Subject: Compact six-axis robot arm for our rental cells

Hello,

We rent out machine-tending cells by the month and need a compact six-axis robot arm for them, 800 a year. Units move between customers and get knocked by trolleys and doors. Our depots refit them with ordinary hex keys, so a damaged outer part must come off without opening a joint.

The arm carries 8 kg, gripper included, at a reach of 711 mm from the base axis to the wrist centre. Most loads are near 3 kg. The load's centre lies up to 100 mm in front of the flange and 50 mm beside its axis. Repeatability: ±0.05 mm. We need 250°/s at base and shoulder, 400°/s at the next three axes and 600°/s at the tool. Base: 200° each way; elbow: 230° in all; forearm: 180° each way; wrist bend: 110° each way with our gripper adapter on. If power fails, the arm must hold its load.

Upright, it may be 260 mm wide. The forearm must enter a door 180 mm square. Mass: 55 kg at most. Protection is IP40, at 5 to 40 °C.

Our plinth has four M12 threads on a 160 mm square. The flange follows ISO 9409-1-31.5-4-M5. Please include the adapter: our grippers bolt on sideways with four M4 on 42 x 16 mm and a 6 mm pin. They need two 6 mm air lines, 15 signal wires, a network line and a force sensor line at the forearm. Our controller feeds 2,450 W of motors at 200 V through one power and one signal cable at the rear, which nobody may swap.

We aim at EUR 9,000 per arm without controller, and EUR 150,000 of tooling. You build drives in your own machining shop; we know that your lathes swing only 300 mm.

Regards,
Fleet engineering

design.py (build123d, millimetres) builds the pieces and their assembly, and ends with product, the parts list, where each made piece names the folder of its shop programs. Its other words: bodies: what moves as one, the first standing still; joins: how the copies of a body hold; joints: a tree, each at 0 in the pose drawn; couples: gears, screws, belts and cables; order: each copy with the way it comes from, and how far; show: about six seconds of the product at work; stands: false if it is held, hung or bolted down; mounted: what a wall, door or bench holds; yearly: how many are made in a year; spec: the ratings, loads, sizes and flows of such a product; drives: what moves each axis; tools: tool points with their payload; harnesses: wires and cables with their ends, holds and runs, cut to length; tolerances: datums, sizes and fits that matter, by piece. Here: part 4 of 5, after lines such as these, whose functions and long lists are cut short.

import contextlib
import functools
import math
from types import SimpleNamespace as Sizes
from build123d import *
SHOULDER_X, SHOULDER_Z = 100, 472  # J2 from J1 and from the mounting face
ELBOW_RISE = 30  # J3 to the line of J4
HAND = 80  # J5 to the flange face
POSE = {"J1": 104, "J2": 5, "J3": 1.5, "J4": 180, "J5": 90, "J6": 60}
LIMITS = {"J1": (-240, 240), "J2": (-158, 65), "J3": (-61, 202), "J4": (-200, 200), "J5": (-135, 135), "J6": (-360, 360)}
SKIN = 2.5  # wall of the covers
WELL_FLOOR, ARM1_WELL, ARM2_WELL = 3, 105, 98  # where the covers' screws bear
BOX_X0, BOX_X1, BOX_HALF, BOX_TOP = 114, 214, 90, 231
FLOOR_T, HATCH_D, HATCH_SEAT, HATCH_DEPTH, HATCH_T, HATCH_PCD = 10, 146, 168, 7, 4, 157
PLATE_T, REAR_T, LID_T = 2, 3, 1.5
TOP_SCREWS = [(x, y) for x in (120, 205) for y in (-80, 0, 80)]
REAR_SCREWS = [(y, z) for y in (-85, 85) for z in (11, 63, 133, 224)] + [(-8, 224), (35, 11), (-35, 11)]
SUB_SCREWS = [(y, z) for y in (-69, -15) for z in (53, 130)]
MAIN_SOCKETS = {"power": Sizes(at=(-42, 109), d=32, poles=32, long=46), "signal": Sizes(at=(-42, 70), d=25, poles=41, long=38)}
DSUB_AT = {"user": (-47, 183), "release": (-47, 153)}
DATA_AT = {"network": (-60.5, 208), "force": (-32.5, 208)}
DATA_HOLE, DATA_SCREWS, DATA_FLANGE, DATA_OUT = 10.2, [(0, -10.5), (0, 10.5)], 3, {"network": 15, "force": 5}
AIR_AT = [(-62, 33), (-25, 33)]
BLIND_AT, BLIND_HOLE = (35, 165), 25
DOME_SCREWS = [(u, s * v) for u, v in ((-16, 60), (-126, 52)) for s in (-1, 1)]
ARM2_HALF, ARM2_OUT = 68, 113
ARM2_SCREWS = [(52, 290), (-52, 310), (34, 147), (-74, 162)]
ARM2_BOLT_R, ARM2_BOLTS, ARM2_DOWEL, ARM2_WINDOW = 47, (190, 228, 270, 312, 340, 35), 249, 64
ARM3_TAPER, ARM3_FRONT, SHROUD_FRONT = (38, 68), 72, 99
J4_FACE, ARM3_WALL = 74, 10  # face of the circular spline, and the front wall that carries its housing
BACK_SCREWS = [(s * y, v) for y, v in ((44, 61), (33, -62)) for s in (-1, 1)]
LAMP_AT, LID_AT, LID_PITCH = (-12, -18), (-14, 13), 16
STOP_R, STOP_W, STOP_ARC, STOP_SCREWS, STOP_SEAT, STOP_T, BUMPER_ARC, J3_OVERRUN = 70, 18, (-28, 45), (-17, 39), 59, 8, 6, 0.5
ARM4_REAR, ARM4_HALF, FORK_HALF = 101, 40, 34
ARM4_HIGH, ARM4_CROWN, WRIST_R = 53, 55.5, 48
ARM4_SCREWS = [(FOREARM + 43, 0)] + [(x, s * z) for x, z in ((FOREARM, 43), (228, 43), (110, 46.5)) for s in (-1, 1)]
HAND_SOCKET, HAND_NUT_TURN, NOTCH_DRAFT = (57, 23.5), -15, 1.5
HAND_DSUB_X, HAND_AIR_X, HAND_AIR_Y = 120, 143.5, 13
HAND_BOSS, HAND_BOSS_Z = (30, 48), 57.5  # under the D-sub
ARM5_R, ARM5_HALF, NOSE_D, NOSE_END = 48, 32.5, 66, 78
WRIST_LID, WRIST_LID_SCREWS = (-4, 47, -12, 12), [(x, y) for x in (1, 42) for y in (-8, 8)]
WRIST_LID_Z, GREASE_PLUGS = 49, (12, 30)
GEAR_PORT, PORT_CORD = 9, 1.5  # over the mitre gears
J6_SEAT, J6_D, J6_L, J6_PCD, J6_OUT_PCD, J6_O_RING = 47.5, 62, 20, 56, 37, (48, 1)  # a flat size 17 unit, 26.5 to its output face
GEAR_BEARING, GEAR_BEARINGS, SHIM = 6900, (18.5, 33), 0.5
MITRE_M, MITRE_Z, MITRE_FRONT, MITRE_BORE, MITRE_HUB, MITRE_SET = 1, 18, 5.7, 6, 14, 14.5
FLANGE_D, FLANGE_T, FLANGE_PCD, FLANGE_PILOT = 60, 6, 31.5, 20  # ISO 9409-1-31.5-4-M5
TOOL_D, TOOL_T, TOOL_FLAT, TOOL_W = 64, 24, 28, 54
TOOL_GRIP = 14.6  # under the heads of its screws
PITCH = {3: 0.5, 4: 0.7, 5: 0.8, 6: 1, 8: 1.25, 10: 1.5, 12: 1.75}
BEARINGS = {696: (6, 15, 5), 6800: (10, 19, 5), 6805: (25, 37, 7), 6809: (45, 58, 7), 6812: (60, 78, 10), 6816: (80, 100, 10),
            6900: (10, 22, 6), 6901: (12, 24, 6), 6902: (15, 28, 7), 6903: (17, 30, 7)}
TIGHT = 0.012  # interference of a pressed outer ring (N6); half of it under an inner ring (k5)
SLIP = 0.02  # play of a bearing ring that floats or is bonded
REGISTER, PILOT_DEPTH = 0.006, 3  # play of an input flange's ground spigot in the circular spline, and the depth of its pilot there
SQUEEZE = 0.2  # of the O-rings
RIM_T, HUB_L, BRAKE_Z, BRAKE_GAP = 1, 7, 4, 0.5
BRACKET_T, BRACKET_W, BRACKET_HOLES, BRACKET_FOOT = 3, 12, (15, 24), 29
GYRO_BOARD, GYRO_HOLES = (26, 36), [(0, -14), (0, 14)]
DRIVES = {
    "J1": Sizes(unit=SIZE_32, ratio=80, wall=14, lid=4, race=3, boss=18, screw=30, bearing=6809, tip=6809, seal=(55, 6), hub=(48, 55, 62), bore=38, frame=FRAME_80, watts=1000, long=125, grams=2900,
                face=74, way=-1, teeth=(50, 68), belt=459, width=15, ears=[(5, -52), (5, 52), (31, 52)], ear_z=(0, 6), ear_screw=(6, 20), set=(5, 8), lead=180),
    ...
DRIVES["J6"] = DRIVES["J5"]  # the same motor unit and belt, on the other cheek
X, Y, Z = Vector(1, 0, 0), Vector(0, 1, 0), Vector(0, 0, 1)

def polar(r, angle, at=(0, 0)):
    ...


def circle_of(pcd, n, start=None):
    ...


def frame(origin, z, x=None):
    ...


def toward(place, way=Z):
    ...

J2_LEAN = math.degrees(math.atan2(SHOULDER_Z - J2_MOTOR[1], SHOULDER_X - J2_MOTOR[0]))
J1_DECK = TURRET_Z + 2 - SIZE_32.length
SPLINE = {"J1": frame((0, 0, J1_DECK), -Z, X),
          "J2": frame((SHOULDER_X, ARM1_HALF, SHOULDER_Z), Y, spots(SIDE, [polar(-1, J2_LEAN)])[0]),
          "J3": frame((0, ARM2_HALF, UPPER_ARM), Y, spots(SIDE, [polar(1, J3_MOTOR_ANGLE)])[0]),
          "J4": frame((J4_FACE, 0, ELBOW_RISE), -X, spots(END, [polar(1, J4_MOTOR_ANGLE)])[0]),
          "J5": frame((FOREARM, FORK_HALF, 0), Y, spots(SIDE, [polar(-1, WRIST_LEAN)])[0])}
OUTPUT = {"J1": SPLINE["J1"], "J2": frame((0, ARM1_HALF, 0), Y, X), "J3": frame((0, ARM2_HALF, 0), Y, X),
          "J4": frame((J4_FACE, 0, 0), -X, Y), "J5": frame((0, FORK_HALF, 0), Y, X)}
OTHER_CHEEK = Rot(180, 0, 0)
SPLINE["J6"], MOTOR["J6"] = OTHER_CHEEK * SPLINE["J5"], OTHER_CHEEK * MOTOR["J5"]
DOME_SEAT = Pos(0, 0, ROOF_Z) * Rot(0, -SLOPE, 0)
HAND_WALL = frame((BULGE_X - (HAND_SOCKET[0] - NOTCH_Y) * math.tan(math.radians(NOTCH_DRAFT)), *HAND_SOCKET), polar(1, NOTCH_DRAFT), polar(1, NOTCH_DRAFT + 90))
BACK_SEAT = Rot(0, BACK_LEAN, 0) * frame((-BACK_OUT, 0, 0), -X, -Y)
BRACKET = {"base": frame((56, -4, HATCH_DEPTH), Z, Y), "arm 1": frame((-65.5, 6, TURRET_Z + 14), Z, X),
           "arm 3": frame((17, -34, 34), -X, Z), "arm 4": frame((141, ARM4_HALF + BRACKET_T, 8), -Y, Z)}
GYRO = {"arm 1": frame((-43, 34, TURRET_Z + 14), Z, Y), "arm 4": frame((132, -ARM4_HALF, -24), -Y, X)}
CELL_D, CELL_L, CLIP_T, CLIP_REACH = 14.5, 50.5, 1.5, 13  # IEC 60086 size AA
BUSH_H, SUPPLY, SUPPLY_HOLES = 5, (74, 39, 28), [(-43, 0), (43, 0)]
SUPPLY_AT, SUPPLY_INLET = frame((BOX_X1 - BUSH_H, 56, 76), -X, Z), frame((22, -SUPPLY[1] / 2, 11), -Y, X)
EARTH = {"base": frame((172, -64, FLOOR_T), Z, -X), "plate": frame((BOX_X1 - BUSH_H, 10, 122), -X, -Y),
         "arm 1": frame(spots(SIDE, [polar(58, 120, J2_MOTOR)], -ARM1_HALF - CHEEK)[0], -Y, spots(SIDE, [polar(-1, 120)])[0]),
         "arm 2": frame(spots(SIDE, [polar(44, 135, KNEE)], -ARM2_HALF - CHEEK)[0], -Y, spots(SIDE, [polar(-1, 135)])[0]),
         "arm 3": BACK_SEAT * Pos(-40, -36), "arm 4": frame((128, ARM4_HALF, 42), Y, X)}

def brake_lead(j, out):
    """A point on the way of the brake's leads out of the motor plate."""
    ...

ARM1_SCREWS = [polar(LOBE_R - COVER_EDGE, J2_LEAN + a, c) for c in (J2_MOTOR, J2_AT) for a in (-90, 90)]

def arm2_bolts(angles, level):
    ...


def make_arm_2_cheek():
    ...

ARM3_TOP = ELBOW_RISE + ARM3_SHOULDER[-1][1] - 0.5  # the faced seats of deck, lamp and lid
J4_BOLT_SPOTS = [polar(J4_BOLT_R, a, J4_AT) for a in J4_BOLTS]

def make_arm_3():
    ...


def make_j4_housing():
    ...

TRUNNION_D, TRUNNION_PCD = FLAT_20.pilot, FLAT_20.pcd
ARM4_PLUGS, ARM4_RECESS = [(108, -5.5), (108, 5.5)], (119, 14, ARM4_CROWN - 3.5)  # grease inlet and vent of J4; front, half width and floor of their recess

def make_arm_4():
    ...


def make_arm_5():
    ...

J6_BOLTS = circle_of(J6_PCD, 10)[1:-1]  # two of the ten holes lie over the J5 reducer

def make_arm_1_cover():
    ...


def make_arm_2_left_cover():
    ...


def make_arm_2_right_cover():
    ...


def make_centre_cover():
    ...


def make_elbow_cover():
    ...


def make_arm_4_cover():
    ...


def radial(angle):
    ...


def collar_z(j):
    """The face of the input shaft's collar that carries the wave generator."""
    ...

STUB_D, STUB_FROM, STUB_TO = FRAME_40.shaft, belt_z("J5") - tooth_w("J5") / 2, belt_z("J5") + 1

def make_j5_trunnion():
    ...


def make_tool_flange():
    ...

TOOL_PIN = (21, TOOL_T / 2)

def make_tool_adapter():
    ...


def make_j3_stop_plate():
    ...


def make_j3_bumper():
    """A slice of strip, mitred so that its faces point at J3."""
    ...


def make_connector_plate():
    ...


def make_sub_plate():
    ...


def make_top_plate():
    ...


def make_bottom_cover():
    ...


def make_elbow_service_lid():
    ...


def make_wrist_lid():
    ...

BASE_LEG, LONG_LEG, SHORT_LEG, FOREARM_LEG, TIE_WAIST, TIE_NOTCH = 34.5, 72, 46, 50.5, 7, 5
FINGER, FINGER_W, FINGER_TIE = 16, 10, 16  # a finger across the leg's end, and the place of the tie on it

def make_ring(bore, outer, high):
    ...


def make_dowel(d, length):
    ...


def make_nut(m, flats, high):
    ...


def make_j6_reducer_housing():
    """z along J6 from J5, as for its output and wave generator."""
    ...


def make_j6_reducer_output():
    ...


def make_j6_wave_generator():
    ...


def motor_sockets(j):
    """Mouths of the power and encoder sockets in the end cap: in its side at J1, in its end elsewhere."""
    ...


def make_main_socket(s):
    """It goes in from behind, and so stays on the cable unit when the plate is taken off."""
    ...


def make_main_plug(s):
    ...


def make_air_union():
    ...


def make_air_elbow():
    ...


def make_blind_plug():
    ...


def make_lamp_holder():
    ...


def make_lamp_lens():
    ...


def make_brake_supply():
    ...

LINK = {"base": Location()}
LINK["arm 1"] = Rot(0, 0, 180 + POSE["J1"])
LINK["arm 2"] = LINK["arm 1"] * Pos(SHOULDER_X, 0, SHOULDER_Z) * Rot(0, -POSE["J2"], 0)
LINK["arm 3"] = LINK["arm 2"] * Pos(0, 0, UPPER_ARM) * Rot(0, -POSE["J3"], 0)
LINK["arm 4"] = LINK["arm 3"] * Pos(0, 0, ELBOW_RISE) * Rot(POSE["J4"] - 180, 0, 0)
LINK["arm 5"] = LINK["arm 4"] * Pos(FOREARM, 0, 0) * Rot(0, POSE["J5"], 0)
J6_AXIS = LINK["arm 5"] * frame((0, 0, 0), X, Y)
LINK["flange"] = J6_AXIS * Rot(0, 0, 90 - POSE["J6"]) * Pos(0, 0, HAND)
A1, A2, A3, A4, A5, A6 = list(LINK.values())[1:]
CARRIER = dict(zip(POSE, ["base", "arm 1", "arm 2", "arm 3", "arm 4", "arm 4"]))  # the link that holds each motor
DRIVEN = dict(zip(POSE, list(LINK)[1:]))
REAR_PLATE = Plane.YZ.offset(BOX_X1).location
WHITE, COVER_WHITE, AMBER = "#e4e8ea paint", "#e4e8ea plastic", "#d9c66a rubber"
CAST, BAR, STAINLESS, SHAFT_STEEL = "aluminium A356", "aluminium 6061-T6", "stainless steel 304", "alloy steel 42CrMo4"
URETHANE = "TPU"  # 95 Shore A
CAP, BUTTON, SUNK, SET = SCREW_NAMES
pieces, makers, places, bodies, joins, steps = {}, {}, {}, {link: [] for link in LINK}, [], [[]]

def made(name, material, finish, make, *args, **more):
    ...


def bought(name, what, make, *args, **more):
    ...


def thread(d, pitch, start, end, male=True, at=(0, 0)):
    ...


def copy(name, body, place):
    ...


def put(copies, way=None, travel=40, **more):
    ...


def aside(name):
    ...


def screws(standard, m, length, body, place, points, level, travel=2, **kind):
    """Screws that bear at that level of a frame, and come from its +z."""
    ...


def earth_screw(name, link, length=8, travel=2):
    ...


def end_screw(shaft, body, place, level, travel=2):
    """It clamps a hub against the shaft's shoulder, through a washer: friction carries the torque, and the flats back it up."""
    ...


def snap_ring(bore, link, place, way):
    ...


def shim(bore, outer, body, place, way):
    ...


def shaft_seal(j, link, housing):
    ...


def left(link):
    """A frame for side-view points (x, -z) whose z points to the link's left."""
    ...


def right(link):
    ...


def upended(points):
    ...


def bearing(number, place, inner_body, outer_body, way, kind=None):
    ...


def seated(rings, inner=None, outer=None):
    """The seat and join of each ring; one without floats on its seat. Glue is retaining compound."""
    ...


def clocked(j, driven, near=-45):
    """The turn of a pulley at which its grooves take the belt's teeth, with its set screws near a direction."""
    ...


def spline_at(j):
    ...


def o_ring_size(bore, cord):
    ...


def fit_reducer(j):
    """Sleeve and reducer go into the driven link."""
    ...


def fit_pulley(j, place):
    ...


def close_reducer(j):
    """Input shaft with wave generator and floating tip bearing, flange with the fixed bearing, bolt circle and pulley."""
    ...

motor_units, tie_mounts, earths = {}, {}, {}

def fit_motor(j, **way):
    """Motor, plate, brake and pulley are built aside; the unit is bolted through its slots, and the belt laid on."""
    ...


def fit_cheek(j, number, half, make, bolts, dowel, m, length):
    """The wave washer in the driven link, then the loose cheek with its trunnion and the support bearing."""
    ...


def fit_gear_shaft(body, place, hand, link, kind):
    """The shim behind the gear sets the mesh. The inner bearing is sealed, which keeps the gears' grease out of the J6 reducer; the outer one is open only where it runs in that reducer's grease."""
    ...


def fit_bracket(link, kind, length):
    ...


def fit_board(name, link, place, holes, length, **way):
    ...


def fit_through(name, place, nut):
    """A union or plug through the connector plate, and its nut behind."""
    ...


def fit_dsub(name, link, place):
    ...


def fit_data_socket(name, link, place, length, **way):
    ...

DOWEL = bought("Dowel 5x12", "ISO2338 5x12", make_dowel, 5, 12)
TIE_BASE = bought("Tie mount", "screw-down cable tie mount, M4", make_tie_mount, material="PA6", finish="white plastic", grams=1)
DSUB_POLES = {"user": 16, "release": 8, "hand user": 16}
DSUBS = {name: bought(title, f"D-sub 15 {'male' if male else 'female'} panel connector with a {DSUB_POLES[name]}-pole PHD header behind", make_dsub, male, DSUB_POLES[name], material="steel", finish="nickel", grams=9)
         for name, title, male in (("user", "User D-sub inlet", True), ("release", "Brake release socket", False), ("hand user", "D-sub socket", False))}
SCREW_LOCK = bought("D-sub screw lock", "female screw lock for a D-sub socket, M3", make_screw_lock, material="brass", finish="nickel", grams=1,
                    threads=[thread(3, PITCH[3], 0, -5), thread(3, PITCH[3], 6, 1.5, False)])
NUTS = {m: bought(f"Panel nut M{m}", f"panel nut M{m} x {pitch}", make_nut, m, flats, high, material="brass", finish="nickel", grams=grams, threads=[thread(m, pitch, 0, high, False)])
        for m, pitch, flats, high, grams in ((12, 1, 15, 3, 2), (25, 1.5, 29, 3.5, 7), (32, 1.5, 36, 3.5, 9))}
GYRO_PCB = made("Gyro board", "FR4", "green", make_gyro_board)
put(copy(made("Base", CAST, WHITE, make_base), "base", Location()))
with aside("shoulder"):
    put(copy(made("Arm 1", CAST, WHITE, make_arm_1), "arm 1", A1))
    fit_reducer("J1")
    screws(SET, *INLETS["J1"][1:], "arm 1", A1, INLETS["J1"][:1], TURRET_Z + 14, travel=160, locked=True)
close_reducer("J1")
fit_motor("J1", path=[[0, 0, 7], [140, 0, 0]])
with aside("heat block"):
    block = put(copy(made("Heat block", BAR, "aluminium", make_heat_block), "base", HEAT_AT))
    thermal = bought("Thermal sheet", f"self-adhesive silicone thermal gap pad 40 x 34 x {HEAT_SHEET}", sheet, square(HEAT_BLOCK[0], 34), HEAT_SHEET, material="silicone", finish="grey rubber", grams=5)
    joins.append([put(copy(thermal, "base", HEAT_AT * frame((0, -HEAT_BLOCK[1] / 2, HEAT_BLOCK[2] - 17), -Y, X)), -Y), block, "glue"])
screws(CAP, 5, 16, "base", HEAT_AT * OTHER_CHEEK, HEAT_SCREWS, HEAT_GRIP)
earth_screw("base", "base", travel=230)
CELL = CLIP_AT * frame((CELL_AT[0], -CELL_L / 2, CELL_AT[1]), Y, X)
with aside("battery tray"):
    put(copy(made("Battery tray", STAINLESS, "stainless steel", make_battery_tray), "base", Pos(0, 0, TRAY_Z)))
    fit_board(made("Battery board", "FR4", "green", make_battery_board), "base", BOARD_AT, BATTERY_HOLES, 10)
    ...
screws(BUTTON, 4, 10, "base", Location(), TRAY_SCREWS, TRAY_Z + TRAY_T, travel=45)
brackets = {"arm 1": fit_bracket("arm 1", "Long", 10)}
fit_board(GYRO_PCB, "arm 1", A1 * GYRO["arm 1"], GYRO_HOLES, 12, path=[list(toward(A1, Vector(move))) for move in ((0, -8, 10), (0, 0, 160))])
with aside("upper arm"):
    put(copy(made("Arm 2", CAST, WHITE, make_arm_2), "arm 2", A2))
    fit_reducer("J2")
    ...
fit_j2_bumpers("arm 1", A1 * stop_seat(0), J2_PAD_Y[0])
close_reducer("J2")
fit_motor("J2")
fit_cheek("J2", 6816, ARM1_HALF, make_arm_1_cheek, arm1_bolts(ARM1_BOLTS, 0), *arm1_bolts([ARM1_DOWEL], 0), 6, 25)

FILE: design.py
# J3
with aside("elbow"):
    put(copy(made("Arm 3", CAST, WHITE, make_arm_3), "arm 3", A3))
    fit_reducer("J3")
    place = right(A3) * Pos(0, 0, -STOP_SEAT)
    plate = put(copy(made("J3 stop plate", "steel C45", WHITE, make_j3_stop_plate), "arm 3", place), toward(A3, Y))
    screws(CAP, 5, 10, "arm 3", left(A3), upended([polar(STOP_R, a) for a in STOP_SCREWS]), STOP_SEAT + STOP_T - 5, locked=True)
    for a in (STOP_ARC[0] - BUMPER_ARC / 2, STOP_ARC[1] + BUMPER_ARC / 2):
        joins.append([put(copy(made("J3 bumper", URETHANE, AMBER, make_j3_bumper), "arm 3", place * Rot(0, 0, a) * Pos(0, 0, -STOP_T)), toward(A3, Y)), plate, "glue"])
put("@elbow", toward(A2, -Y), 200)
close_reducer("J3")
fit_motor("J3")
fit_cheek("J3", 6812, ARM2_HALF, make_arm_2_cheek, arm2_bolts(ARM2_BOLTS, 0), *arm2_bolts([ARM2_DOWEL], 0), 5, 20)

# J4
with aside("forearm"):
    put(copy(made("Arm 4", CAST, WHITE, make_arm_4), "arm 4", A4))
    fit_reducer("J4")
    put(copy(made("J4 housing", CAST, WHITE, make_j4_housing), "arm 3", A3), toward(A3, -X), 90)
    close_reducer("J4")
put("@forearm", toward(A3, X), 70)
screws(CAP, 4, 20, "arm 3", A3 * frame((0, 0, 0), -X, Y), upended(J4_BOLT_SPOTS), ARM3_WALL - ARM3_FRONT)
brackets["arm 3"] = fit_bracket("arm 3", "Short", 10)
fit_motor("J4", path=[list(toward(A3, Vector(move))) for move in ((-30, 0, 0), (-20, 4, 8), (-90, 0, 0))])
earth_screw("arm 3", "arm 3")

# Wrist
CROSS_SHAFT = spline_at("J6") * clocked("J6", 1) * Pos(0, 0, -FORK_HALF)
mesh = toward(CROSS_SHAFT.inverse() * J6_AXIS)  # where the two gears meet, seen from the cross shaft
J6_SHAFT = J6_AXIS * Rot(0, 0, 180 + 180 / MITRE_Z + math.degrees(math.atan2(mesh.Y, mesh.X)))
J6_REDUCER = f"strain wave reducer size 17, 50 to 1, flat cup unit {J6_D} x {HAND - FLANGE_T - J6_SEAT} with crossed roller bearing"
_, GEAR_SEAT, GEAR_WIDE = BEARINGS[GEAR_BEARING]
with aside("wrist"):
    put(copy(made("Arm 5", CAST, WHITE, make_arm_5), "arm 5", A5))
    fit_gear_shaft("J6 shaft", J6_SHAFT, "right", "arm 5", "open")
    steel, up = dict(material="alloy steel", finish="ground steel"), toward(J6_AXIS)
    shim(GEAR_SEAT - 6, GEAR_SEAT, "arm 5", J6_AXIS * Pos(0, 0, GEAR_BEARINGS[1] + GEAR_WIDE), up)
    joins.append([snap_ring(GEAR_SEAT, "arm 5", J6_AXIS * Pos(0, 0, GEAR_BEARINGS[1] + GEAR_WIDE + SHIM), up), "Arm 5-1", "snap"])
    put(copy(bought("J6 wave generator", J6_REDUCER, make_j6_wave_generator, grams=50, **steel), "J6 shaft", J6_SHAFT), up)
    end_screw(STUB_D, "J6 shaft", J6_SHAFT, FORK_HALF + STUB_TO, travel=30)
    put(copy(o_ring_size(*J6_O_RING), "arm 5", J6_AXIS * Pos(0, 0, J6_SEAT + (0.5 - SQUEEZE) * J6_O_RING[1])), up)
    threads = [thread(3, PITCH[3], HAND - FLANGE_T, HAND - FLANGE_T - 8, False, p) for p in circle_of(J6_OUT_PCD, 8)]
    put([copy(bought("J6 circular spline", J6_REDUCER, make_j6_reducer_housing, grams=230, **steel), "arm 5", J6_AXIS),
         copy(bought("J6 flexspline", J6_REDUCER, make_j6_reducer_output, grams=180, threads=threads, **steel), "flange", A6 * Pos(0, 0, -HAND))], up)
    screws(CAP, 3, 25, "arm 5", J6_AXIS, J6_BOLTS, J6_SEAT + J6_L)
    put(copy(made("Tool flange", "stainless steel 303", "stainless steel", make_tool_flange), "flange", A6), up)
    screws(CAP, 3, 10, "flange", A6, circle_of(J6_OUT_PCD, 8), -3.5)
    fit_reducer("J5")
    seated(bearing(6809, right(A5) * Pos(0, 0, ARM5_HALF - BEARINGS[6809][2]), "arm 4", "arm 5", toward(A5, -Y)), outer=("Arm 5-1", "press"))
put("@wrist", toward(A4, X), 120)
close_reducer("J5")
fit_gear_shaft("J6 input", CROSS_SHAFT, "left", "arm 4", "sealed")
with aside("trunnion"):
    shaft_seal("J6", "arm 4", put(copy(made("J5 trunnion", BAR, "aluminium", make_j5_trunnion), "arm 4", spline_at("J6"))))
    shim(GEAR_SEAT - 6, GEAR_SEAT, "arm 4", spline_at("J6") * Pos(0, 0, GEAR_BEARINGS[1] + GEAR_WIDE - FORK_HALF), toward(A4, Y))
put("@trunnion", toward(A4, -Y))
screws(SUNK, 3, 8, "arm 4", spline_at("J6"), circle_of(TRUNNION_PCD, 6), DRIVES["J6"].wall + DRIVES["J6"].lid)
fit_pulley("J6", spline_at("J6") * clocked("J6", 1))
fit_motor("J5")
fit_motor("J6")

# Fittings of the arm
brackets["arm 4"] = fit_bracket("arm 4", "Forearm", 10)
earth_screw("arm 4", "arm 4")
HAND_DSUB = A4 * frame((HAND_DSUB_X, 0, -HAND_BOSS_Z), -Z, Y)
sockets = {"hand user": fit_dsub("hand user", "arm 4", HAND_DSUB)}
elbow = bought("Air elbow", "push-in bulkhead swivel elbow for 6 mm tube, M12, 1 MPa", make_air_elbow, material="brass", finish="nickel", grams=18, threads=[thread(12, PITCH[12], 0, -9)])
HAND_AIR = [A4 * frame((HAND_AIR_X, s * HAND_AIR_Y, -ARM4_CROWN), -Z, radial(s * 50)) for s in (-1, 1)]
put([copy(elbow, "arm 4", place) for place in HAND_AIR], toward(A4, -Z))
screws(BUTTON, 4, 6, "arm 4", A4, ARM4_PLUGS, ARM4_RECESS[2], locked=True)
LAMP = A3 * Pos(*LAMP_AT, ARM3_TOP)
lamp = "amber LED signal lamp 24 V 0.5 W, M10"
put([copy(bought("Lamp holder", lamp, make_lamp_holder, material="PA6", finish="black plastic", grams=3, threads=[thread(10, PITCH[10], 0, -9)]), "arm 3", LAMP),
     copy(bought("Lamp lens", lamp, make_lamp_lens, material="PC", finish="#f2690d plastic", grams=2), "arm 3", LAMP)], toward(A3))
put(copy(made("Elbow service lid", STAINLESS, "stainless steel", make_elbow_service_lid), "arm 3", A3 * Pos(*LID_AT, ARM3_TOP)), toward(A3))
screws(BUTTON, 3, 6, "arm 3", A3 * Pos(*LID_AT), circle_of(LID_PITCH * math.sqrt(2), 4), ARM3_TOP + LID_T)
put(copy(o_ring_size(GEAR_PORT + 1, PORT_CORD), "arm 5", A5 * Pos(GREASE_PLUGS[0], 0, WRIST_LID_Z + (SQUEEZE - 0.5) * PORT_CORD)), toward(A5))
put(copy(made("Wrist lid", "stainless steel 303", "stainless steel", make_wrist_lid), "arm 5", A5 * Pos(0, 0, WRIST_LID_Z)), toward(A5))
screws(BUTTON, 3, 6, "arm 5", A5, WRIST_LID_SCREWS, WRIST_LID_Z + PLATE_T)
screws(BUTTON, 5, 8, "arm 5", A5, [(x, 0) for x in GREASE_PLUGS], WRIST_LID_Z + PLATE_T, locked=True)
with aside("tool"):
    adapter = put(copy(made("Tool adapter", "stainless steel 303", "stainless steel", make_tool_adapter), "flange", A6))
    joins.append([put(copy(DOWEL, "flange", A6 * Pos(FLANGE_PCD / 2, 0, 1 - FLANGE_T)), -toward(A6)), adapter, "press"])
put("@tool", toward(A6))
screws(CAP, 5, 20, "flange", A6, circle_of(FLANGE_PCD, 4), TOOL_GRIP)
tool_pin = put(copy(bought("Dowel 6x24", "ISO2338 6x24", make_dowel, 6, 24), "flange", A6 * frame((TOOL_FLAT - 10, *TOOL_PIN), X)), toward(A6, X))
joins.append([tool_pin, adapter, "press"])
fit_board(GYRO_PCB, "arm 4", A4 * GYRO["arm 4"], GYRO_HOLES, 12)

# Plates of the base
OUTSIDE = REAR_PLATE * Pos(0, 0, REAR_T)
with aside("connector plate"):
    plate = put(copy(made("Connector plate", STAINLESS, "stainless steel", make_connector_plate), "base", REAR_PLATE))
    bush = bought("Weld bush", f"weld bush M4, 8 x {BUSH_H}", make_ring, 4, 8, BUSH_H, material=STAINLESS, finish="stainless steel", grams=1.5, threads=[thread(4, PITCH[4], 0, BUSH_H, False)])
    for place in [SUPPLY_AT * Pos(*p) for p in SUPPLY_HOLES] + [EARTH["plate"]]:
        joins.append([put(copy(bush, "base", place * Pos(0, 0, -BUSH_H)), -X), plate, "weld"])
    supply = "enclosed power supply module 200 V to 24 V, 50 W, double insulated, with input fuse and current limit"
    put(copy(bought("Brake supply", supply, make_brake_supply, material="PA6", finish="black plastic", grams=150), "base", SUPPLY_AT), -X)
    screws(BUTTON, 4, 6, "base", SUPPLY_AT, SUPPLY_HOLES, 2)
    earth_screw("plate", "base", 6)
    put(copy(made("Sub-plate", STAINLESS, "stainless steel", make_sub_plate), "base", OUTSIDE), X)
    screws(BUTTON, 3, 5, "base", OUTSIDE, SUB_SCREWS, PLATE_T)
    for (name, s), rating in zip(MAIN_SOCKETS.items(), ("250 V 10 A", "60 V 3 A")):
        black, place, kind = dict(material="PA6", finish="black plastic"), OUTSIDE * Pos(*s.at, PLATE_T), f"{s.poles}-pole, {rating}, keyed M{s.d} shell"
        socket = bought(f"{name.capitalize()} socket", f"circular panel socket {kind}", make_main_socket, s, grams=1.5 * s.d, threads=[thread(s.d, 1.5, 16, -1)], **black)
        sockets[name] = put(copy(socket, "base", place), -X)
        put(copy(NUTS[s.d], "base", place), X)
        put(copy(bought(f"{name.capitalize()} plug", f"circular cable plug {kind}", make_main_plug, s, grams=2.5 * s.d, threads=[thread(s.d, 1.5, 4, 16, False)], **black), "base", place), X)
    for name, at in DSUB_AT.items():
        sockets[name] = fit_dsub(name, "base", OUTSIDE * Pos(*at))
    for name, at in DATA_AT.items():
        sockets[name] = fit_data_socket(name, "base", OUTSIDE * Pos(*at) * Rot(0, 0, 90), 6)
    for at in AIR_AT:
        union = bought("Air union", "push-in bulkhead union for 6 mm tube, M12 x 1, 1 MPa", make_air_union, material="brass", finish="nickel", grams=16, threads=[thread(12, 1, 0, -12)])
        fit_through(union, OUTSIDE * Pos(*at), NUTS[12])
    plug = bought("Blind plug", f"screw plug M{BLIND_HOLE} x 1.5", make_blind_plug, material="PA6", finish="black plastic", grams=4, threads=[thread(BLIND_HOLE, 1.5, 0, -8)])
    fit_through(plug, OUTSIDE * Pos(*BLIND_AT), NUTS[BLIND_HOLE])
put("@connector plate", X)
screws(BUTTON, 4, 8, "base", OUTSIDE, REAR_SCREWS, 0)
with aside("bottom cover"):
    put(copy(made("Bottom cover", STAINLESS, "stainless steel", make_bottom_cover), "base", Pos(0, 0, HATCH_DEPTH - HATCH_T)))
    brackets["base"] = fit_bracket("base", "Base", 8)
put("@bottom cover", -Z, 110)

screws(BUTTON, 4, 10, "base", OTHER_CHEEK, circle_of(HATCH_PCD, 4), HATCH_T - HATCH_DEPTH)
put(copy(made("Top plate", STAINLESS, "stainless steel", make_top_plate), "base", Pos(0, 0, BOX_TOP)), path=[[0, 0, 2], [110, 0, 0]])
screws(BUTTON, 4, 8, "base", Location(), TOP_SCREWS, BOX_TOP + PLATE_T)

# Covers
LOBE_LINE = Pos(SHOULDER_X, 0, SHOULDER_Z) * Rot(0, -J2_LEAN, 0)
for side, turn, at in ((left, Location(), upended(ARM1_SCREWS)), (right, LOBE_LINE * OTHER_CHEEK * LOBE_LINE.inverse(), ARM1_SCREWS)):
    put(copy(made("Arm 1 cover", "ABS", COVER_WHITE, make_arm_1_cover), "arm 1", A1 * turn), toward(side(A1)))
    screws(BUTTON, 4, 30, "arm 1", side(A1), at, ARM1_WELL)
for side, make, at in ((left, make_arm_2_left_cover, upended(ARM2_SCREWS)), (right, make_arm_2_right_cover, ARM2_SCREWS)):
    put(copy(made(f"Arm 2 {side.__name__} cover", "ABS", COVER_WHITE, make), "arm 2", A2), toward(side(A2)))
    screws(BUTTON, 4, 25, "arm 2", side(A2), at, ARM2_WELL)
for name, make, link, seat, points in (("Centre cover", make_centre_cover, "arm 1", DOME_SEAT, DOME_SCREWS), ("Elbow cover", make_elbow_cover, "arm 3", BACK_SEAT, BACK_SCREWS)):
    put(copy(made(name, "ABS", COVER_WHITE, make), link, LINK[link] * seat), toward(LINK[link] * seat))
    screws(BUTTON, 4, 8, link, LINK[link] * seat, points, WELL_FLOOR)
HAND_DATA = {}
for name, place in (("network", A4), ("force", A4 * OTHER_CHEEK)):
    HAND_DATA[name] = place * HAND_WALL
    with aside(f"{name} cover"):
        put(copy(made("Arm 4 cover", "ABS", COVER_WHITE, make_arm_4_cover), "arm 4", place))
        sockets[f"hand {name}"] = fit_data_socket(name, "arm 4", HAND_DATA[name], 10, path=[list(toward(HAND_DATA[name], move)) for move in (Z * 8.3, X * 40)])
        nut = bought("Nut M3", "ISO4032 M3", make_nut, 3, 5.5, 2.4)
        put([copy(nut, "arm 4", HAND_DATA[name] * OTHER_CHEEK * Pos(*p, SKIN) * Rot(0, 0, HAND_NUT_TURN)) for p in DATA_SCREWS], -toward(HAND_DATA[name]), 8)
    put(f"@{name} cover", toward(place, Y))
    screws(BUTTON, 4, 8, "arm 4", left(place), upended(ARM4_SCREWS), ARM4_HALF + WELL_FLOOR)

# ---- Joints and drives
AXES = {"J1": (A1, Z), "J2": (A2, -Y), "J3": (A3, -Y), "J4": (A4 * Pos(J4_FACE, 0, 0), X), "J5": (A5, Y), "J6": (A6, -Z)}
SPEEDS = {"J1": 331, "J2": 332, "J3": 400, "J4": 450, "J5": 450, "J6": 720}  # the controller limits J3, for its reducer's sake
TORQUES = {"J1": (153, 395), "J2": (153, 395), "J3": (60, 127), "J4": (18, 53), "J5": (19, 51), "J6": (11, 23)}  # lasting and peak: the less of the reducer's and 0.75 of the geared motor's; at J3, what its supplier must confirm and the controller's limit


def hinge(name, on, moves, place, way=Z, **more):
    return {"name": name, "type": "hinge", "on": on, "moves": moves, "at": list(place.position), "axis": list(toward(place, way)), **more}


joints, couples, drives = [], [], []
for j, (place, way) in AXES.items():
    unit, axis = motor_units[j], toward(place, way)
    joints.append(hinge(j, "arm 5" if j == "J6" else CARRIER[j], DRIVEN[j], place * Pos(0, 0, J1_DECK * (j == "J1")), way, range=[end - POSE[j] for end in LIMITS[j]]))
    if j == "J6":
        joints += [hinge("J6 shaft", "arm 5", "J6 shaft", J6_AXIS * Pos(0, 0, GEAR_BEARINGS[1])), hinge("J6 input", "arm 5", "J6 input", spline_at(j))]
        couples += [{"follows": "J6 shaft", "drive": j, "ratio": 50, "between": ["J6 wave generator-1", "J6 flexspline-1"], "unit": True},
                    {"follows": "J6 input", "drive": "J6 shaft", "ratio": -1, "between": ["Mitre gear left-1", "Mitre gear right-1"]}]
    else:
        joints.append(hinge(f"{j} input", CARRIER[j], f"{j} input", spline_at(j)))
        couples.append({"follows": f"{j} input", "drive": j, "ratio": -DRIVES[j].ratio * round(axis.dot(toward(spline_at(j)))), "between": [f"{j} wave generator-1", f"{j} flexspline-1"], "unit": True})
    joints.append(hinge(f"{j} rotor", CARRIER[j], f"{j} rotor", unit.place, Z * DRIVES[j].way))
    couples.append({"follows": f"{j} rotor", "drive": f"{j} input", "between": [unit.pulley, {"J5": "Wrist pulley-1", "J6": "Wrist pulley-2"}.get(j, f"{j} pulley-1")], "belt": unit.belt})
    drives.append({"joint": j, "by": [unit.stator, unit.rotor], "rated": TORQUES[j][0], "peak": TORQUES[j][1], "speed": SPEEDS[j], "brake": True, **({"with": "J5"} if j == "J6" else {})})

# ---- Wiring. The drivers, the contactors and the two-channel stop circuit are in the controller.
# 200 V three-phase, a driver for each motor: power socket > J1 5.7 A, J2 4.4 A, J3 2.6 A, J4 to J6 1.1 A each; an earth wire for each.
#   The base, the connector plate and arms 1 to 4 each have an AWG18 earth wire and a screw of their own: 0.06 ohm to the farthest.
# 200 V single-phase 0.3 A, behind the contactors: power socket > fused brake supply > 24 V 2.1 A > battery board > six brakes, 1.7 A in all.
#   The controller, or the release box that brings its own 24 V to its D-sub, switches each brake's low side; a stop cuts drives and supply, and the springs apply the brakes.
#   The brakes have a 0 V return of their own, and a diode and a 24 V suppressor on the board end their current fast.
# 5 V 0.8 A, on three cores each way: signal socket > battery board > six encoders and two gyro boards, each with its own screened twisted RS-485 pair to the signal socket.
# 3.6 V: backup cell > diode and resistor on the battery board > encoders. 24 V 20 mA: signal socket > lamp. User, network, force sensor and air lines run from the rear plate to arm 4.
# The ties beside each joint are closed with that joint in the middle of its range, so that the harness twists alike both ways.
MOTOR_WIRES = {"J1": ("AWG18", 5.7), "J2": ("AWG18", 4.4), "J3": ("AWG20", 2.6), "J4": ("AWG24", 1.1), "J5": ("AWG24", 1.1), "J6": ("AWG24", 1.1)}
BRAKE_AMPS = {"J1": 0.4, "J2": 0.4, "J3": 0.3, "J4": 0.2, "J5": 0.2, "J6": 0.2}
BRAKE_LEADS = {"J1": 85, "J2": 75, "J3": 168, "J4": 45, "J5": 60, "J6": 60}
ARM_HEADER = ["+5V", "GND"] * 8 + ["VBAT"] * 6 + [net for k in range(1, 7) for net in (f"BRAKE{k}", "+24V")]
REAR_HEADER = ["GND"] * 3 + ["+5V"] * 3 + ["0V", "0V", "BAT_SENSE", None, "0V", "+24V"] + [f"BRAKE{k}" for k in range(1, 7) for _ in range(2)]
BUNDLE, BEFORE_WIRING = 16, tool_pin
A0, BEHIND = LINK["base"], OTHER_CHEEK * Pos(0, 0, 8)


def on(link, *points):
    return [list((link * Pos(*p)).position) for p in points]


def end(part, by, place, **more):
    """A wire end on a copy, or loose in a link, that leaves along a frame's z."""
    return {"body" if part in LINK else "on": part, "by": by, "at": list(place.position), "out": list(toward(place)), "row": list(toward(place, X)), **more}


def cups(part, place, socket):
    """Solder cups on the back of a panel socket."""
    columns = math.ceil(math.sqrt(socket.poles))
    back, rows, pitch = place * OTHER_CHEEK * Pos(0, 0, 10), math.ceil(socket.poles / columns), 0.7 * socket.d / columns
    grid = [(pitch * (k % columns - (columns - 1) / 2), pitch * (k // columns - (rows - 1) / 2), 0) for k in range(socket.poles)]
    return end(part, "solder", back, pins={str(k + 1): at for k, at in enumerate(on(back, *grid))})


def bracket_tie(link, side, across, up, along):
    place = LINK[link] * BRACKET[link]
    return {"tie": brackets[link], "at": on(place, (BRACKET_T / 2 + side * (BUNDLE + BRACKET_T + 1) / 2, across, up))[0], "along": list(toward(place, along))}


def mount_tie(name):
    part, place = tie_mounts[name]
    return {"tie": part, "at": on(place, (10, 0, 6.5 + BUNDLE / 2))[0], "along": list(toward(place, X))}


ends = {**{name: cups(sockets[name], OUTSIDE * Pos(*s.at, PLATE_T), s) for name, s in MAIN_SOCKETS.items()},
        **{name: end(sockets[name], f"JST PHD {DSUB_POLES[name]}", OUTSIDE * Pos(*at) * BEHIND) for name, at in DSUB_AT.items()},
        **{name: end(sockets[name], "JST SH 9", OUTSIDE * Pos(*at) * Rot(0, 0, 90) * BEHIND, keyed="label") for name, at in DATA_AT.items()},
        **{f"hand {name}": end(sockets[f"hand {name}"], "JST SH 9", place * BEHIND) for name, place in HAND_DATA.items()},
        "hand user": end(sockets["hand user"], "JST PHD 16", HAND_DSUB * BEHIND, fitted_in_place=True),
        **{f"air {k + 1}": end(f"Air union-{k + 1}", "fitting", OUTSIDE * Pos(*at, -12) * OTHER_CHEEK) for k, at in enumerate(AIR_AT)},
        **{f"hand air {k + 1}": end(f"Air elbow-{k + 1}", "fitting", place * Pos(0, 0, -9) * OTHER_CHEEK) for k, place in enumerate(HAND_AIR)},
        "rear header": {"board": "Battery board-1", "ref": "J3"}, "arm header": {"board": "Battery board-1", "ref": "J5"},
        "gyro 1": {"board": "Gyro board-1", "ref": "J1"}, "gyro 2": {"board": "Gyro board-2", "ref": "J1", "after": "Gyro board-2"},
        "mains": end("Brake supply-1", "JST VH 2", SUPPLY_AT * SUPPLY_INLET),
        **{f"{name} earth": end(part, "ring M4", LINK.get(name, A0) * EARTH[name] * frame((0, 0, 0), X, Z)) for name, part in earths.items()}}
wires, lines, leads = [], [], []


def pigtail(name, part, root, link, plug, length, via, nets, size, amps):
    """A unit's own two leads, with an inline plug to the cable unit."""
    title = f"{name[0].upper()}{name[1:]} lead"
    ends[name] = end(link, "JST SM 2", plug * OTHER_CHEEK, mates=f"{title}.plug")
    leads.append({"name": title, "after": BEFORE_WIRING, "runs": [{"via": ["unit", length, *via, "plug"], "cover": "sleeve"}],
                  "ends": {"unit": end(part, "lead", root, pitch=1.2), "plug": end(link, "JST SM 2", plug, mates=f"Cable unit.{name}", fitted_in_place=True)},
                  "wires": [[net, f"unit.{n + 1}", f"plug.{n + 1}", f"{size} {colour} PTFE", amps] for n, (net, colour) in enumerate(zip(nets, ("yellow", "brown")))]})


def wire(net, start, finish, size, colour, amps):
    wires.append([net, start, finish, f"{size} {colour} PTFE", amps])


def data_pair(k, name, finish, pins):
    """One of the eight RS-485 lines, with its screen on a pin of its own."""
    cores = zip((f"{name}_A", f"{name}_B", "SCREEN"), pins, ("blue", "violet", "grey"))
    lines.append({"kind": "2x0.08 screened twisted-pair robot cable with drain wire", "d": 2, "from": "signal", "to": finish,
                  "cores": [[net, str(3 * k + n + 1), str(pin), colour, 0.02] for n, (net, pin, colour) in enumerate(cores)]})


for k, (j, unit) in enumerate(motor_units.items()):
    f, (size, amps) = DRIVES[j].frame, MOTOR_WIRES[j]
    power, encoder = (unit.place * mouth for mouth in motor_sockets(j))
    ends[f"{j} power"], ends[f"{j} encoder"] = end(unit.encoder, "JST VH 4" if DRIVES[j].watts > 100 else "JST XH 4", power), end(unit.encoder, "JST PH 6", encoder)
    root = unit.place * frame((*brake_lead(j, math.sqrt(f.brake ** 2 / 4 - f.square ** 2 / 36)), BRAKE_Z + 3.5), radial(DRIVES[j].lead), Z)
    if j == "J3":
        plug, via = A2 * frame((3, -62, 138), Y, Z), on(A2, (-49, 64, 129), (-46, -16, 126), (-12, -38, 130))
    elif j < "J5":
        plug, via = unit.place * Pos(*brake_lead(j, f.square / 2 + 4), -0.55 * DRIVES[j].long), on(unit.place, (*brake_lead(j, f.block / 2 + 6), 0))
    else:
        side = A4 if j == "J5" else A4 * OTHER_CHEEK
        plug, via = side * frame((128, 47, -20), -Z, X), on(side, (143, 35, -20), (136, 44, -39))
    pigtail(f"{j} brake", unit.brake, root, CARRIER[j], plug, BRAKE_LEADS[j], via, (f"BRAKE{k + 1}", "+24V"), "AWG26", BRAKE_AMPS[j])
    for n, (phase, colour) in enumerate((("U", "red"), ("V", "white"), ("W", "black"))):
        wire(f"{phase}{k + 1}", f"power.{4 * k + n + 1}", f"{j} power.{n + 1}", size, f"{colour} 600 V", amps)
    wire("PE", f"power.{4 * k + 4}", f"{j} power.4", size, "green-yellow 600 V", 0)
    for n, (net, pin, colour) in enumerate((("+5V", 2 * k + 1, "red"), ("GND", 2 * k + 2, "black"), ("VBAT", 17 + k, "orange"))):
        wire(net, f"arm header.{pin}", f"{j} encoder.{n + 1}", "AWG28", colour, 0.1)
    data_pair(k, f"ENCODER{k + 1}", f"{j} encoder", (5, 6, 4))
    wire(f"BRAKE{k + 1}", f"arm header.{2 * k + 23}", f"{j} brake.1", "AWG26", "yellow", BRAKE_AMPS[j])
    wire("+24V", f"arm header.{2 * k + 24}", f"{j} brake.2", "AWG26", "brown", BRAKE_AMPS[j])
    wire(f"BRAKE{k + 1}", f"rear header.{2 * k + 13}", f"signal.{k + 25}", "AWG26", "yellow", BRAKE_AMPS[j])
    wire(f"BRAKE{k + 1}", f"rear header.{2 * k + 14}", f"release.{k + 1}", "AWG26", "yellow", BRAKE_AMPS[j])
for k in (1, 2):
    for n, (net, colour) in enumerate((("+5V", "red"), ("GND", "black"))):
        wire(net, f"arm header.{11 + 2 * k + n}", f"gyro {k}.{n + 1}", "AWG28", colour, 0.05)
    data_pair(5 + k, "RS485", f"gyro {k}", (3, 4, 5))
for n, net in enumerate(REAR_HEADER[:9]):
    wire(net, f"rear header.{n + 1}", f"signal.{n + 31}", "AWG24", *{"GND": ("black", 0.27), "+5V": ("red", 0.27), "0V": ("blue", 0.85), "BAT_SENSE": ("orange", 0)}[net])
wire("0V", "rear header.11", "release.7", "AWG24", "blue", 0.4)
wire("+24V", "rear header.12", "release.8", "AWG24", "brown", 0.4)
pigtail("lamp", "Lamp holder-1", LAMP * Pos(0, 0, -9) * OTHER_CHEEK, "arm 3", A3 * frame((-22, -34, 64), X, Y), 37, on(A3, (-8, -20, 66), (-2, -28, 64)), ("LAMP+", "LAMP-"), "AWG28", 0.02)
wire("LAMP+", "signal.40", "lamp.1", "AWG28", "orange", 0.02)
wire("LAMP-", "signal.41", "lamp.2", "AWG28", "grey", 0.02)
wire("L1", "power.25", "mains.1", "AWG20", "brown 600 V", 0.3)
wire("L2", "power.26", "mains.2", "AWG20", "blue 600 V", 0.3)
for n, name in enumerate(earths):
    wire("PE", f"power.{n + 27}", f"{name} earth.1", "AWG18", "green-yellow 600 V", 0)
for k in range(1, 16):
    wire(f"USER{k}", f"user.{k}", f"hand user.{k}", "AWG28", "grey", 0.5)
PAIRS = [colour for pair in ("orange", "green", "blue", "brown") for colour in (pair, "white")]
lines += [{"kind": "8x0.05 screened twisted-pair robot cable with drain wire", "d": 3, "from": name, "to": f"hand {name}",
           "cores": [[f"{name.upper()}{k + 1}", str(k + 1), str(k + 1), colour, 0.05] for k, colour in enumerate(PAIRS)] + [["SCREEN", "9", "9", "grey", 0]]} for name in DATA_AT]
lines += [{"kind": "PU hose 6x4", "d": 6, "from": f"air {k}", "to": f"hand air {k}"} for k in (1, 2)]

holds = {"base tie": bracket_tie("base", -1, FINGER_TIE, BASE_LEG - FINGER_W / 2, Y), "arm 1 tie": bracket_tie("arm 1", 1, 0, LONG_LEG - TIE_WAIST, Z),
         "arm 3 tie": bracket_tie("arm 3", -1, 0, SHORT_LEG - TIE_WAIST, Z), "arm 4 tie": bracket_tie("arm 4", -1, FINGER_TIE, FOREARM_LEG - FINGER_W / 2, radial(-102)),
         **{f"{name} tie": mount_tie(name) for name in tie_mounts}}
for name, link, at, along in (("upper", A0, (176, -62, 150), -Z), ("rear", A0, (168, -62, 80), (-1, 0, -1)), ("air", A0, (128, -60, 58), -X), ("floor", A0, (66, -18, 40), (-1, 0.5, -0.25)),
                              ("board", A0, (166, -38, 215), (-0.5, 0.8, 0.6)), ("supply", A0, (196, -22, 111), Y),
                              ("J2", A1, (0, -76, 356), (1, -0.8, 0.2)), ("J3", A2, (-20, -66, 140), (0, -1, 1)), ("J4", A3, (-66, -34, 0), -Z),
                              ("left", A4, (143, 28, 1), Y), ("right", A4, (144, -28, -1), -Y)):
    holds[f"{name} branch"] = {"at": on(link, at)[0], "along": list(toward(link, Vector(along).normalized()))}

# A loose turn round J1, J3 and J4 takes up their travel, so that the hoses twist no more than they bear
J1_COIL = [[*polar(r, angle), z] for r, angle, z in ((40, -95, 40), (66, -150, 52), (70, -205, 66), (70, -260, 80), (68, -315, 92), (60, -370, 102), (44, -430, 110), (18, -495, 126))]
J3_COIL = on(A2, (12, -96, 236), (35, -96, 290), (28, -96, 338), (-14, -96, 346), (-37, -96, 305), (-28, -96, 266), (4, -92, 264))
J4_COIL = on(A3, (-56, -34, 40), (-62, -14, 66), (-66, 24, 60), (-76, 42, 24), (-80, 24, -16), (-80, -16, -18), (-76, -26, 14), (-56, -6, 32), (-24, 0, 30))
# Each run: its start, its free length, the points that the fitter leads it through, and its end
runs = [["network", 80, [186, -62, 200], "upper branch"], ["force", 90, [186, -42, 202], [177, -58, 180], "upper branch"],
        ["user", 60, [188, -52, 181], "upper branch"], ["release", 55, [194, -50, 160], [182, -58, 166], "upper branch"],
        ["upper branch", 80, "rear branch"], ["power", 60, [192, -50, 106], "rear branch"], ["signal", 50, [192, -50, 78], "rear branch"],
        ["rear branch", 49, "air branch"], ["air 1", 85, [170, -66, 40], "air branch"], ["air 2", 100, [190, -36, 34], [178, -52, 38], "air branch"],
        ["base earth", 75, [146, -64, 20], [146, -64, 48], "air branch"],
        ["power", 27, [198, -34, 110], "supply branch"], ["supply branch", 60, "mains"], ["supply branch", 29, "plate earth"],
        ["upper branch", 75, [176, -54, 185], "board branch"], ["board branch", 50, [160, -16, 222], "rear header"], ["board branch", 65, [146, -20, 222], [138, -6, 220], "arm header"],
        ["air branch", 82, [95, -47, 52], "floor branch"], ["floor branch", 28, "base tie"],
        ["floor branch", 65, [82, 11, 30], "J1 encoder"], ["floor branch", 45, [84, -11, 29], "J1 power"], ["floor branch", 44, [86, -16, 44], "J1 brake"],
        ["base tie", 760, *J1_COIL, [0, 0, 160], [0, 0, 250], *on(A1, (-28, 3, 288)), "arm 1 tie"],
        ["arm 1 tie", 105, *on(A1, (-50, 22, 346), (-40, 28, 320)), "gyro 1"],
        ["arm 1 tie", 120, *on(A1, (-44, -20, 359), (-28, -48, 356)), "J2 branch"],
        ["J2 branch", 55, *on(A1, (22, -70, 364)), "J2 power"], ["J2 branch", 60, *on(A1, (20, -68, 340)), "J2 encoder"],
        ["J2 branch", 115, *on(A1, (26, -68, 384), (30, -38, 395)), "J2 brake"],
        ["J2 branch", 48, *on(A1, (8, -85, 368)), "arm 1 earth"], ["J3 branch", 55, *on(A2, (-27, -81, 158)), "arm 2 earth"],
        ["J4 branch", 80, *on(A3, (-76, -22, -16), (-78, 4, -22)), "arm 3 earth"], ["left branch", 88, *on(A4, (148, 52, 4), (156, 56, 20), (156, 48, 38)), "arm 4 earth"],
        ["J2 branch", 92, *on(A1, (36, -95, 372)), "arm 1 cheek tie"],
        ["arm 1 cheek tie", 340, *on(A1, (90, -84, 448), (100, -48, 470)), *on(A2, (-2, -12, 6)), "hub tie"],
        ["hub tie", 138, *on(A2, (-12, -14, 72), (-17, -34, 110)), "J3 branch"],
        ["J3 branch", 60, *on(A2, (-34, -62, 156)), "J3 power"], ["J3 branch", 70, *on(A2, (-40, -60, 146), (-32, -44, 128)), "J3 encoder"],
        ["J3 branch", 52, *on(A2, (-16, -88, 148), (0, -88, 139)), "J3 brake"],
        ["J3 branch", 57, "arm 2 cheek tie"],
        ["arm 2 cheek tie", 460, *J3_COIL, *on(A3, (14, -74, -6), (12, -52, 14)), "arm 3 tie"],
        ["arm 3 tie", 60, *on(A3, (-46, -38, 46)), "lamp"],
        ["arm 3 tie", 65, *on(A3, (-54, -36, 20)), "J4 branch"],
        ["J4 branch", 50, *on(A3, (-72, -26, -26)), "J4 power"], ["J4 branch", 38, *on(A3, (-72, -26, -14)), "J4 encoder"],
        ["J4 branch", 32, *on(A3, (-56, -30, 0)), "J4 brake"],
        ["arm 3 tie", 575, *J4_COIL, *on(A3, (20, 0, ELBOW_RISE), (110, 0, ELBOW_RISE)), "arm 4 tie"],
        ["arm 4 tie", 70, *on(A4, (139, 0, -14), (123, 0, -32)), "hand user"], ["arm 4 tie", 64, *on(A4, (144, -6, -14)), "hand air 1"], ["arm 4 tie", 65, *on(A4, (144, 5, -14)), "hand air 2"],
        ["right branch", 70, *on(A4, (140, -56, -18), (126, -60, -31)), "gyro 2"]]
for side, link, motor, brake, line in (("left", A4, "J6", "J5", "network"), ("right", A4 * OTHER_CHEEK, "J5", "J6", "force")):
    runs += [["arm 4 tie", 40, f"{side} branch"],
             [f"{side} branch", 65, *on(link, (150, 54, 14), (168, 58, 17)), f"{motor} power"], [f"{side} branch", 75, *on(link, (150, 54, 24), (168, 57, 29)), f"{motor} encoder"],
             [f"{side} branch", 36, *on(link, (136, 46, 2)), f"{brake} brake"], [f"{side} branch", 88, *on(link, (150, 58, 18), (174, 61, 23)), f"hand {line}"]]
# Braid guards the bundle in the trunnions; in the coated sleeves of J1 and J4 its wires lie loose, as they bear most twist so.
runs = [{"via": run, "cover": "braid"} if "cheek tie" in run[0] else run for run in runs]

harnesses = [*leads, {"name": "Cable unit", "after": BEFORE_WIRING, "ends": ends, "holds": holds, "runs": runs, "wires": wires, "cables": lines}]
for name, place, ref, nets, amps, length, over in (("Brake supply", SUPPLY_AT * frame((SUPPLY[0] / 2, 0, 16), X, Y), "J4", ("+24V", "0V"), 1.7, 160, ([192, 56, 180], [178, 44, 220])),
                                                   ("Backup battery", CELL * Pos(0, 0, CELL_L), "J1", ("CELL1", "GND"), 0.01, 80, ([176, 54, 206], [152, 46, 220]))):
    harnesses.append({"name": f"{name} lead", "after": "@connector plate", "ends": {"unit": end(f"{name}-1", "lead", place, pitch=2), "board": {"board": "Battery board-1", "ref": ref}},
                      "runs": [["unit", length, *over, "board"]], "wires": [[nets[0], "unit.1", "board.1", "AWG24 red", amps], [nets[1], "unit.2", "board.2", "AWG24 black", amps]]})
# The two cables to the controller are 3 m long, and are drawn as far as the floor
for name, kind, d, amps, reach, side, length in (("power", "32x0.75 screened robot cable", 16, 5.7, 395, -150, 300), ("signal", "41x0.34 screened twisted-pair robot cable", 13, 0.85, 345, -135, 225)):
    s = MAIN_SOCKETS[name]
    y, z = s.at
    plug = end(sockets[name], f"M{40 if name == 'power' else 23} {s.poles}", OUTSIDE * Pos(y, z, PLATE_T + s.long), drawn=f"{name.capitalize()} plug-1", keyed=f"M{s.d} shell and key")
    harnesses.append({"name": f"{name.capitalize()} cable", "ends": {"plug": plug, "controller": end("base", "open", frame((reach, side - 70, d / 2 + 0.5), Y, X))},
                      "runs": [["plug", length, [reach - 35, y - 12, 0.7 * z], [reach, side, d], "controller"]], "cables": [{"kind": kind, "d": d, "from": "plug", "to": "controller", "amps": amps}]})

# ---- What is held closer than usual: the chain that centres each wave generator, and the bolt circle round each reducer's pilot
tolerances = {}
for j, place in OUTPUT.items():
    d = DRIVES[j]
    u, (bore, outer, wide) = d.unit, BEARINGS[d.bearing]
    face, pilot, tip = on(place, (u.ring_pcd / 2, 0, -u.length), (u.ring / 2, 0, 1 - u.length), ((BEARINGS[d.tip][1] + SLIP) / 2, 0, -2 - u.length))
    threads = on(place, *[(*p, -3 - u.length) for p in circle_of(u.ring_pcd, u.n)])
    spigot, race = [(u.pilot - REGISTER) / 2, 0, d.wall / 2], d.race + wide / 2
    tolerances[DRIVEN[j].capitalize()] = {"datums": [face, pilot], "features": [{"at": tip, "size": "H7", "position": 0.025}] + [{"at": at, "position": 0.1} for at in threads]}
    tolerances[f"{j} input flange"] = {"general": "ISO 2768-mK", "datums": [[u.pcd / 2, 0, d.wall], spigot],
                                       "features": [{"at": spigot, "size": [-REGISTER, REGISTER]}, {"at": [(outer - TIGHT) / 2, 0, race], "size": "JS6", "position": 0.01}]}
    tolerances[f"{j} input shaft"] = {"general": "ISO 2768-mK", "datums": [[d.hub[1] / 2, 0, collar_z(j)], [(bore - SLIP) / 2, 0, race]],
                                      "features": [{"at": [(d.hub[0] + TIGHT / 2) / 2, 0, collar_z(j) - 2], "size": "js5", "position": 0.01}]}
tolerances["Arm 4"]["features"] += [{"at": on(SPLINE[j], (TRUNNION_D / 2, 0, 2))[0], "size": "H7", "position": 0.03} for j in ("J5", "J6")]


def copies(name):
    make, args = makers[name]
    shape = make(*args)
    return [place * shape for place in places[name]]


if __name__ == "__main__":
    assembly = Compound(children=[
        *copies("Base"),  # Base
        *copies("Arm 1"),  # Arm 1
        *copies("J1 cable sleeve"),  # J1 cable sleeve
        *copies("Button screw M3x8, thread lock"),  # Button screw M3x8, thread lock
        *copies("O-ring 110x1.5"),  # O-ring 110x1.5
        *copies("J1 flexspline"),  # J1 flexspline
        *copies("J1 circular spline"),  # J1 circular spline
        *copies("Cap screw M5x35"),  # Cap screw M5x35
        *copies("O-ring 88x1.5"),  # O-ring 88x1.5
        *copies("Set screw M5x8, thread lock"),  # Set screw M5x8, thread lock
        *copies("J1 input shaft"),  # J1 input shaft
        *copies("J1 wave generator"),  # J1 wave generator
        *copies("Cap screw M3x8, thread lock"),  # Cap screw M3x8, thread lock
        *copies("Bearing 6809 inner ring"),  # Bearing 6809 inner ring
        *copies("Bearing 6809 outer ring"),  # Bearing 6809 outer ring
        *copies("J1 input flange"),  # J1 input flange
        *copies("Snap ring 58"),  # Snap ring 58
        *copies("J1 shaft seal"),  # J1 shaft seal
        *copies("Cap screw M5x30 with washer"),  # Cap screw M5x30 with washer
        *copies("J1 pulley"),  # J1 pulley

        *copies("J1 sleeve guard"),  # J1 sleeve guard
        *copies("Motor 1000 W stator"),  # Motor 1000 W stator
        *copies("Motor 1000 W encoder"),  # Motor 1000 W encoder
        *copies("Motor 1000 W rotor"),  # Motor 1000 W rotor
        *copies("J1 motor plate"),  # J1 motor plate
        *copies("Cap screw M5x16"),  # Cap screw M5x16
        *copies("Brake 71 body"),  # Brake 71 body
        *copies("Brake 71 hub"),  # Brake 71 hub
        *copies("Motor pulley 50"),  # Motor pulley 50
        *copies("End washer M6"),  # End washer M6
        *copies("Button screw M6x16, thread lock"),  # Button screw M6x16, thread lock
        *copies("Cap screw M6x20 with washer"),  # Cap screw M6x20 with washer
        *copies("J1 belt"),  # J1 belt
        *copies("Heat block"),  # Heat block
        *copies("Thermal sheet"),  # Thermal sheet
        *copies("Earth screw M4x8"),  # Earth screw M4x8
        *copies("Battery tray"),  # Battery tray
        *copies("Board spacer"),  # Board spacer
        *copies("Battery board"),  # Battery board
        *copies("Button screw M3x10"),  # Button screw M3x10
        *copies("Cell clip"),  # Cell clip
        *copies("Button screw M3x5"),  # Button screw M3x5
        *copies("Backup battery"),  # Backup battery
        *copies("Button screw M4x10"),  # Button screw M4x10
        *copies("Long harness bracket"),  # Long harness bracket
        *copies("Gyro board"),  # Gyro board
        *copies("Button screw M3x12"),  # Button screw M3x12
        *copies("Arm 2"),  # Arm 2
        *copies("J2 flexspline"),  # J2 flexspline
        *copies("J2 circular spline"),  # J2 circular spline
        *copies("Tie mount"),  # Tie mount
        *copies("Button screw M4x8"),  # Button screw M4x8
        *copies("J3 striker"),  # J3 striker
        *copies("Cap screw M5x16, thread lock"),  # Cap screw M5x16, thread lock
        *copies("J2 bumper"),  # J2 bumper
        *copies("J2 input shaft"),  # J2 input shaft
        *copies("J2 wave generator"),  # J2 wave generator
        *copies("Bearing 6902 inner ring"),  # Bearing 6902 inner ring
        *copies("Bearing 6902 outer ring"),  # Bearing 6902 outer ring
        *copies("J2 input flange"),  # J2 input flange
        *copies("Bearing 6903 inner ring"),  # Bearing 6903 inner ring
        *copies("Bearing 6903 outer ring"),  # Bearing 6903 outer ring
        *copies("Snap ring 30"),  # Snap ring 30
        *copies("J2 shaft seal"),  # J2 shaft seal
        *copies("J2 pulley"),  # J2 pulley
        *copies("Set screw M5x10, thread lock"),  # Set screw M5x10, thread lock
        *copies("Motor 750 W stator"),  # Motor 750 W stator
        *copies("Motor 750 W encoder"),  # Motor 750 W encoder
        *copies("Motor 750 W rotor"),  # Motor 750 W rotor
        *copies("J2 motor plate"),  # J2 motor plate
        *copies("Motor pulley 42"),  # Motor pulley 42
        *copies("Cap screw M5x16 with washer"),  # Cap screw M5x16 with washer
        *copies("J2 belt"),  # J2 belt
        *copies("J2 wave washer"),  # J2 wave washer
        *copies("Dowel 5x12"),  # Dowel 5x12
        *copies("Arm 1 cheek"),  # Arm 1 cheek
        *copies("J2 trunnion"),  # J2 trunnion
        *copies("Bearing 6816 inner ring"),  # Bearing 6816 inner ring
        *copies("Bearing 6816 outer ring"),  # Bearing 6816 outer ring
        *copies("Cap screw M6x25"),  # Cap screw M6x25
        *copies("Arm 3"),  # Arm 3
        *copies("O-ring 85x1.5"),  # O-ring 85x1.5
        *copies("J3 flexspline"),  # J3 flexspline
        *copies("J3 circular spline"),  # J3 circular spline
        *copies("Cap screw M4x30"),  # Cap screw M4x30
        *copies("O-ring 67x1.5"),  # O-ring 67x1.5
        *copies("J3 stop plate"),  # J3 stop plate
        *copies("Cap screw M5x10, thread lock"),  # Cap screw M5x10, thread lock
        *copies("J3 bumper"),  # J3 bumper
        *copies("J3 input shaft"),  # J3 input shaft
        *copies("J3 wave generator"),  # J3 wave generator
        *copies("Bearing 6901 inner ring"),  # Bearing 6901 inner ring
        *copies("Bearing 6901 outer ring"),  # Bearing 6901 outer ring
        *copies("J3 input flange"),  # J3 input flange
        *copies("Snap ring 28"),  # Snap ring 28
        *copies("J3 shaft seal"),  # J3 shaft seal
        *copies("Cap screw M4x25"),  # Cap screw M4x25
        *copies("J3 pulley"),  # J3 pulley
        *copies("Motor 400 W stator"),  # Motor 400 W stator
        *copies("Motor 400 W encoder"),  # Motor 400 W encoder
        *copies("Motor 400 W rotor"),  # Motor 400 W rotor
        *copies("J3 motor plate"),  # J3 motor plate
        *copies("Brake 56 body"),  # Brake 56 body
        *copies("Brake 56 hub"),  # Brake 56 hub
        *copies("Set screw M5x6, thread lock"),  # Set screw M5x6, thread lock
        *copies("Motor pulley 46"),  # Motor pulley 46
        *copies("End washer M5"),  # End washer M5
        *copies("Button screw M5x12, thread lock"),  # Button screw M5x12, thread lock
        *copies("Button screw M4x16 with washer"),  # Button screw M4x16 with washer
        *copies("J3 belt"),  # J3 belt
        *copies("J3 wave washer"),  # J3 wave washer
        *copies("Arm 2 cheek"),  # Arm 2 cheek
        *copies("J3 trunnion"),  # J3 trunnion
        *copies("Bearing 6812 inner ring"),  # Bearing 6812 inner ring
        *copies("Bearing 6812 outer ring"),  # Bearing 6812 outer ring
        *copies("Cap screw M5x20"),  # Cap screw M5x20
        *copies("Arm 4"),  # Arm 4
        *copies("J4 cable sleeve"),  # J4 cable sleeve
        *copies("O-ring 70x1"),  # O-ring 70x1
        *copies("J4 flexspline"),  # J4 flexspline
        *copies("J4 circular spline"),  # J4 circular spline
        *copies("Cap screw M3x25"),  # Cap screw M3x25
        *copies("O-ring 54x1"),  # O-ring 54x1
        *copies("J4 housing"),  # J4 housing
        *copies("J4 input shaft"),  # J4 input shaft
        *copies("J4 wave generator"),  # J4 wave generator
        *copies("Sealed bearing 6805 inner ring"),  # Sealed bearing 6805 inner ring
        *copies("Sealed bearing 6805 outer ring"),  # Sealed bearing 6805 outer ring
        *copies("Bearing 6805 inner ring"),  # Bearing 6805 inner ring
        *copies("Bearing 6805 outer ring"),  # Bearing 6805 outer ring
        *copies("J4 input flange"),  # J4 input flange
        *copies("Snap ring 37"),  # Snap ring 37
        *copies("J4 shaft seal"),  # J4 shaft seal
        *copies("Cap screw M3x20"),  # Cap screw M3x20
        *copies("J4 pulley"),  # J4 pulley
        *copies("Set screw M4x6, thread lock"),  # Set screw M4x6, thread lock
        *copies("J4 sleeve guard"),  # J4 sleeve guard
        *copies("Cap screw M4x20"),  # Cap screw M4x20
        *copies("Short harness bracket"),  # Short harness bracket
        *copies("Motor 100 W stator"),  # Motor 100 W stator
        *copies("Motor 100 W encoder"),  # Motor 100 W encoder
        *copies("Motor 100 W rotor"),  # Motor 100 W rotor
        *copies("J4 motor plate"),  # J4 motor plate
        *copies("Cap screw M3x12"),  # Cap screw M3x12
        *copies("Brake 39 body"),  # Brake 39 body
        *copies("Brake 39 hub"),  # Brake 39 hub
        *copies("Set screw M3x5, thread lock"),  # Set screw M3x5, thread lock
        *copies("Motor pulley 32"),  # Motor pulley 32
        *copies("End washer M3"),  # End washer M3
        *copies("Button screw M3x6, thread lock"),  # Button screw M3x6, thread lock
        *copies("Cap screw M4x12 with washer"),  # Cap screw M4x12 with washer
        *copies("J4 belt"),  # J4 belt
        *copies("Arm 5"),  # Arm 5
        *copies("Mitre shaft"),  # Mitre shaft
        *copies("Sealed bearing 6900 inner ring"),  # Sealed bearing 6900 inner ring
        *copies("Sealed bearing 6900 outer ring"),  # Sealed bearing 6900 outer ring
        *copies("Open bearing 6900 inner ring"),  # Open bearing 6900 inner ring
        *copies("Open bearing 6900 outer ring"),  # Open bearing 6900 outer ring
        *copies("Shim 6x12"),  # Shim 6x12
        *copies("Mitre gear right"),  # Mitre gear right
        *copies("Set screw M3x4, thread lock"),  # Set screw M3x4, thread lock
        *copies("Shim 16x22"),  # Shim 16x22
        *copies("Snap ring 22"),  # Snap ring 22
        *copies("J6 wave generator"),  # J6 wave generator
        *copies("O-ring 48x1"),  # O-ring 48x1
        *copies("J6 circular spline"),  # J6 circular spline
        *copies("J6 flexspline"),  # J6 flexspline
        *copies("Tool flange"),  # Tool flange
        *copies("Cap screw M3x10"),  # Cap screw M3x10
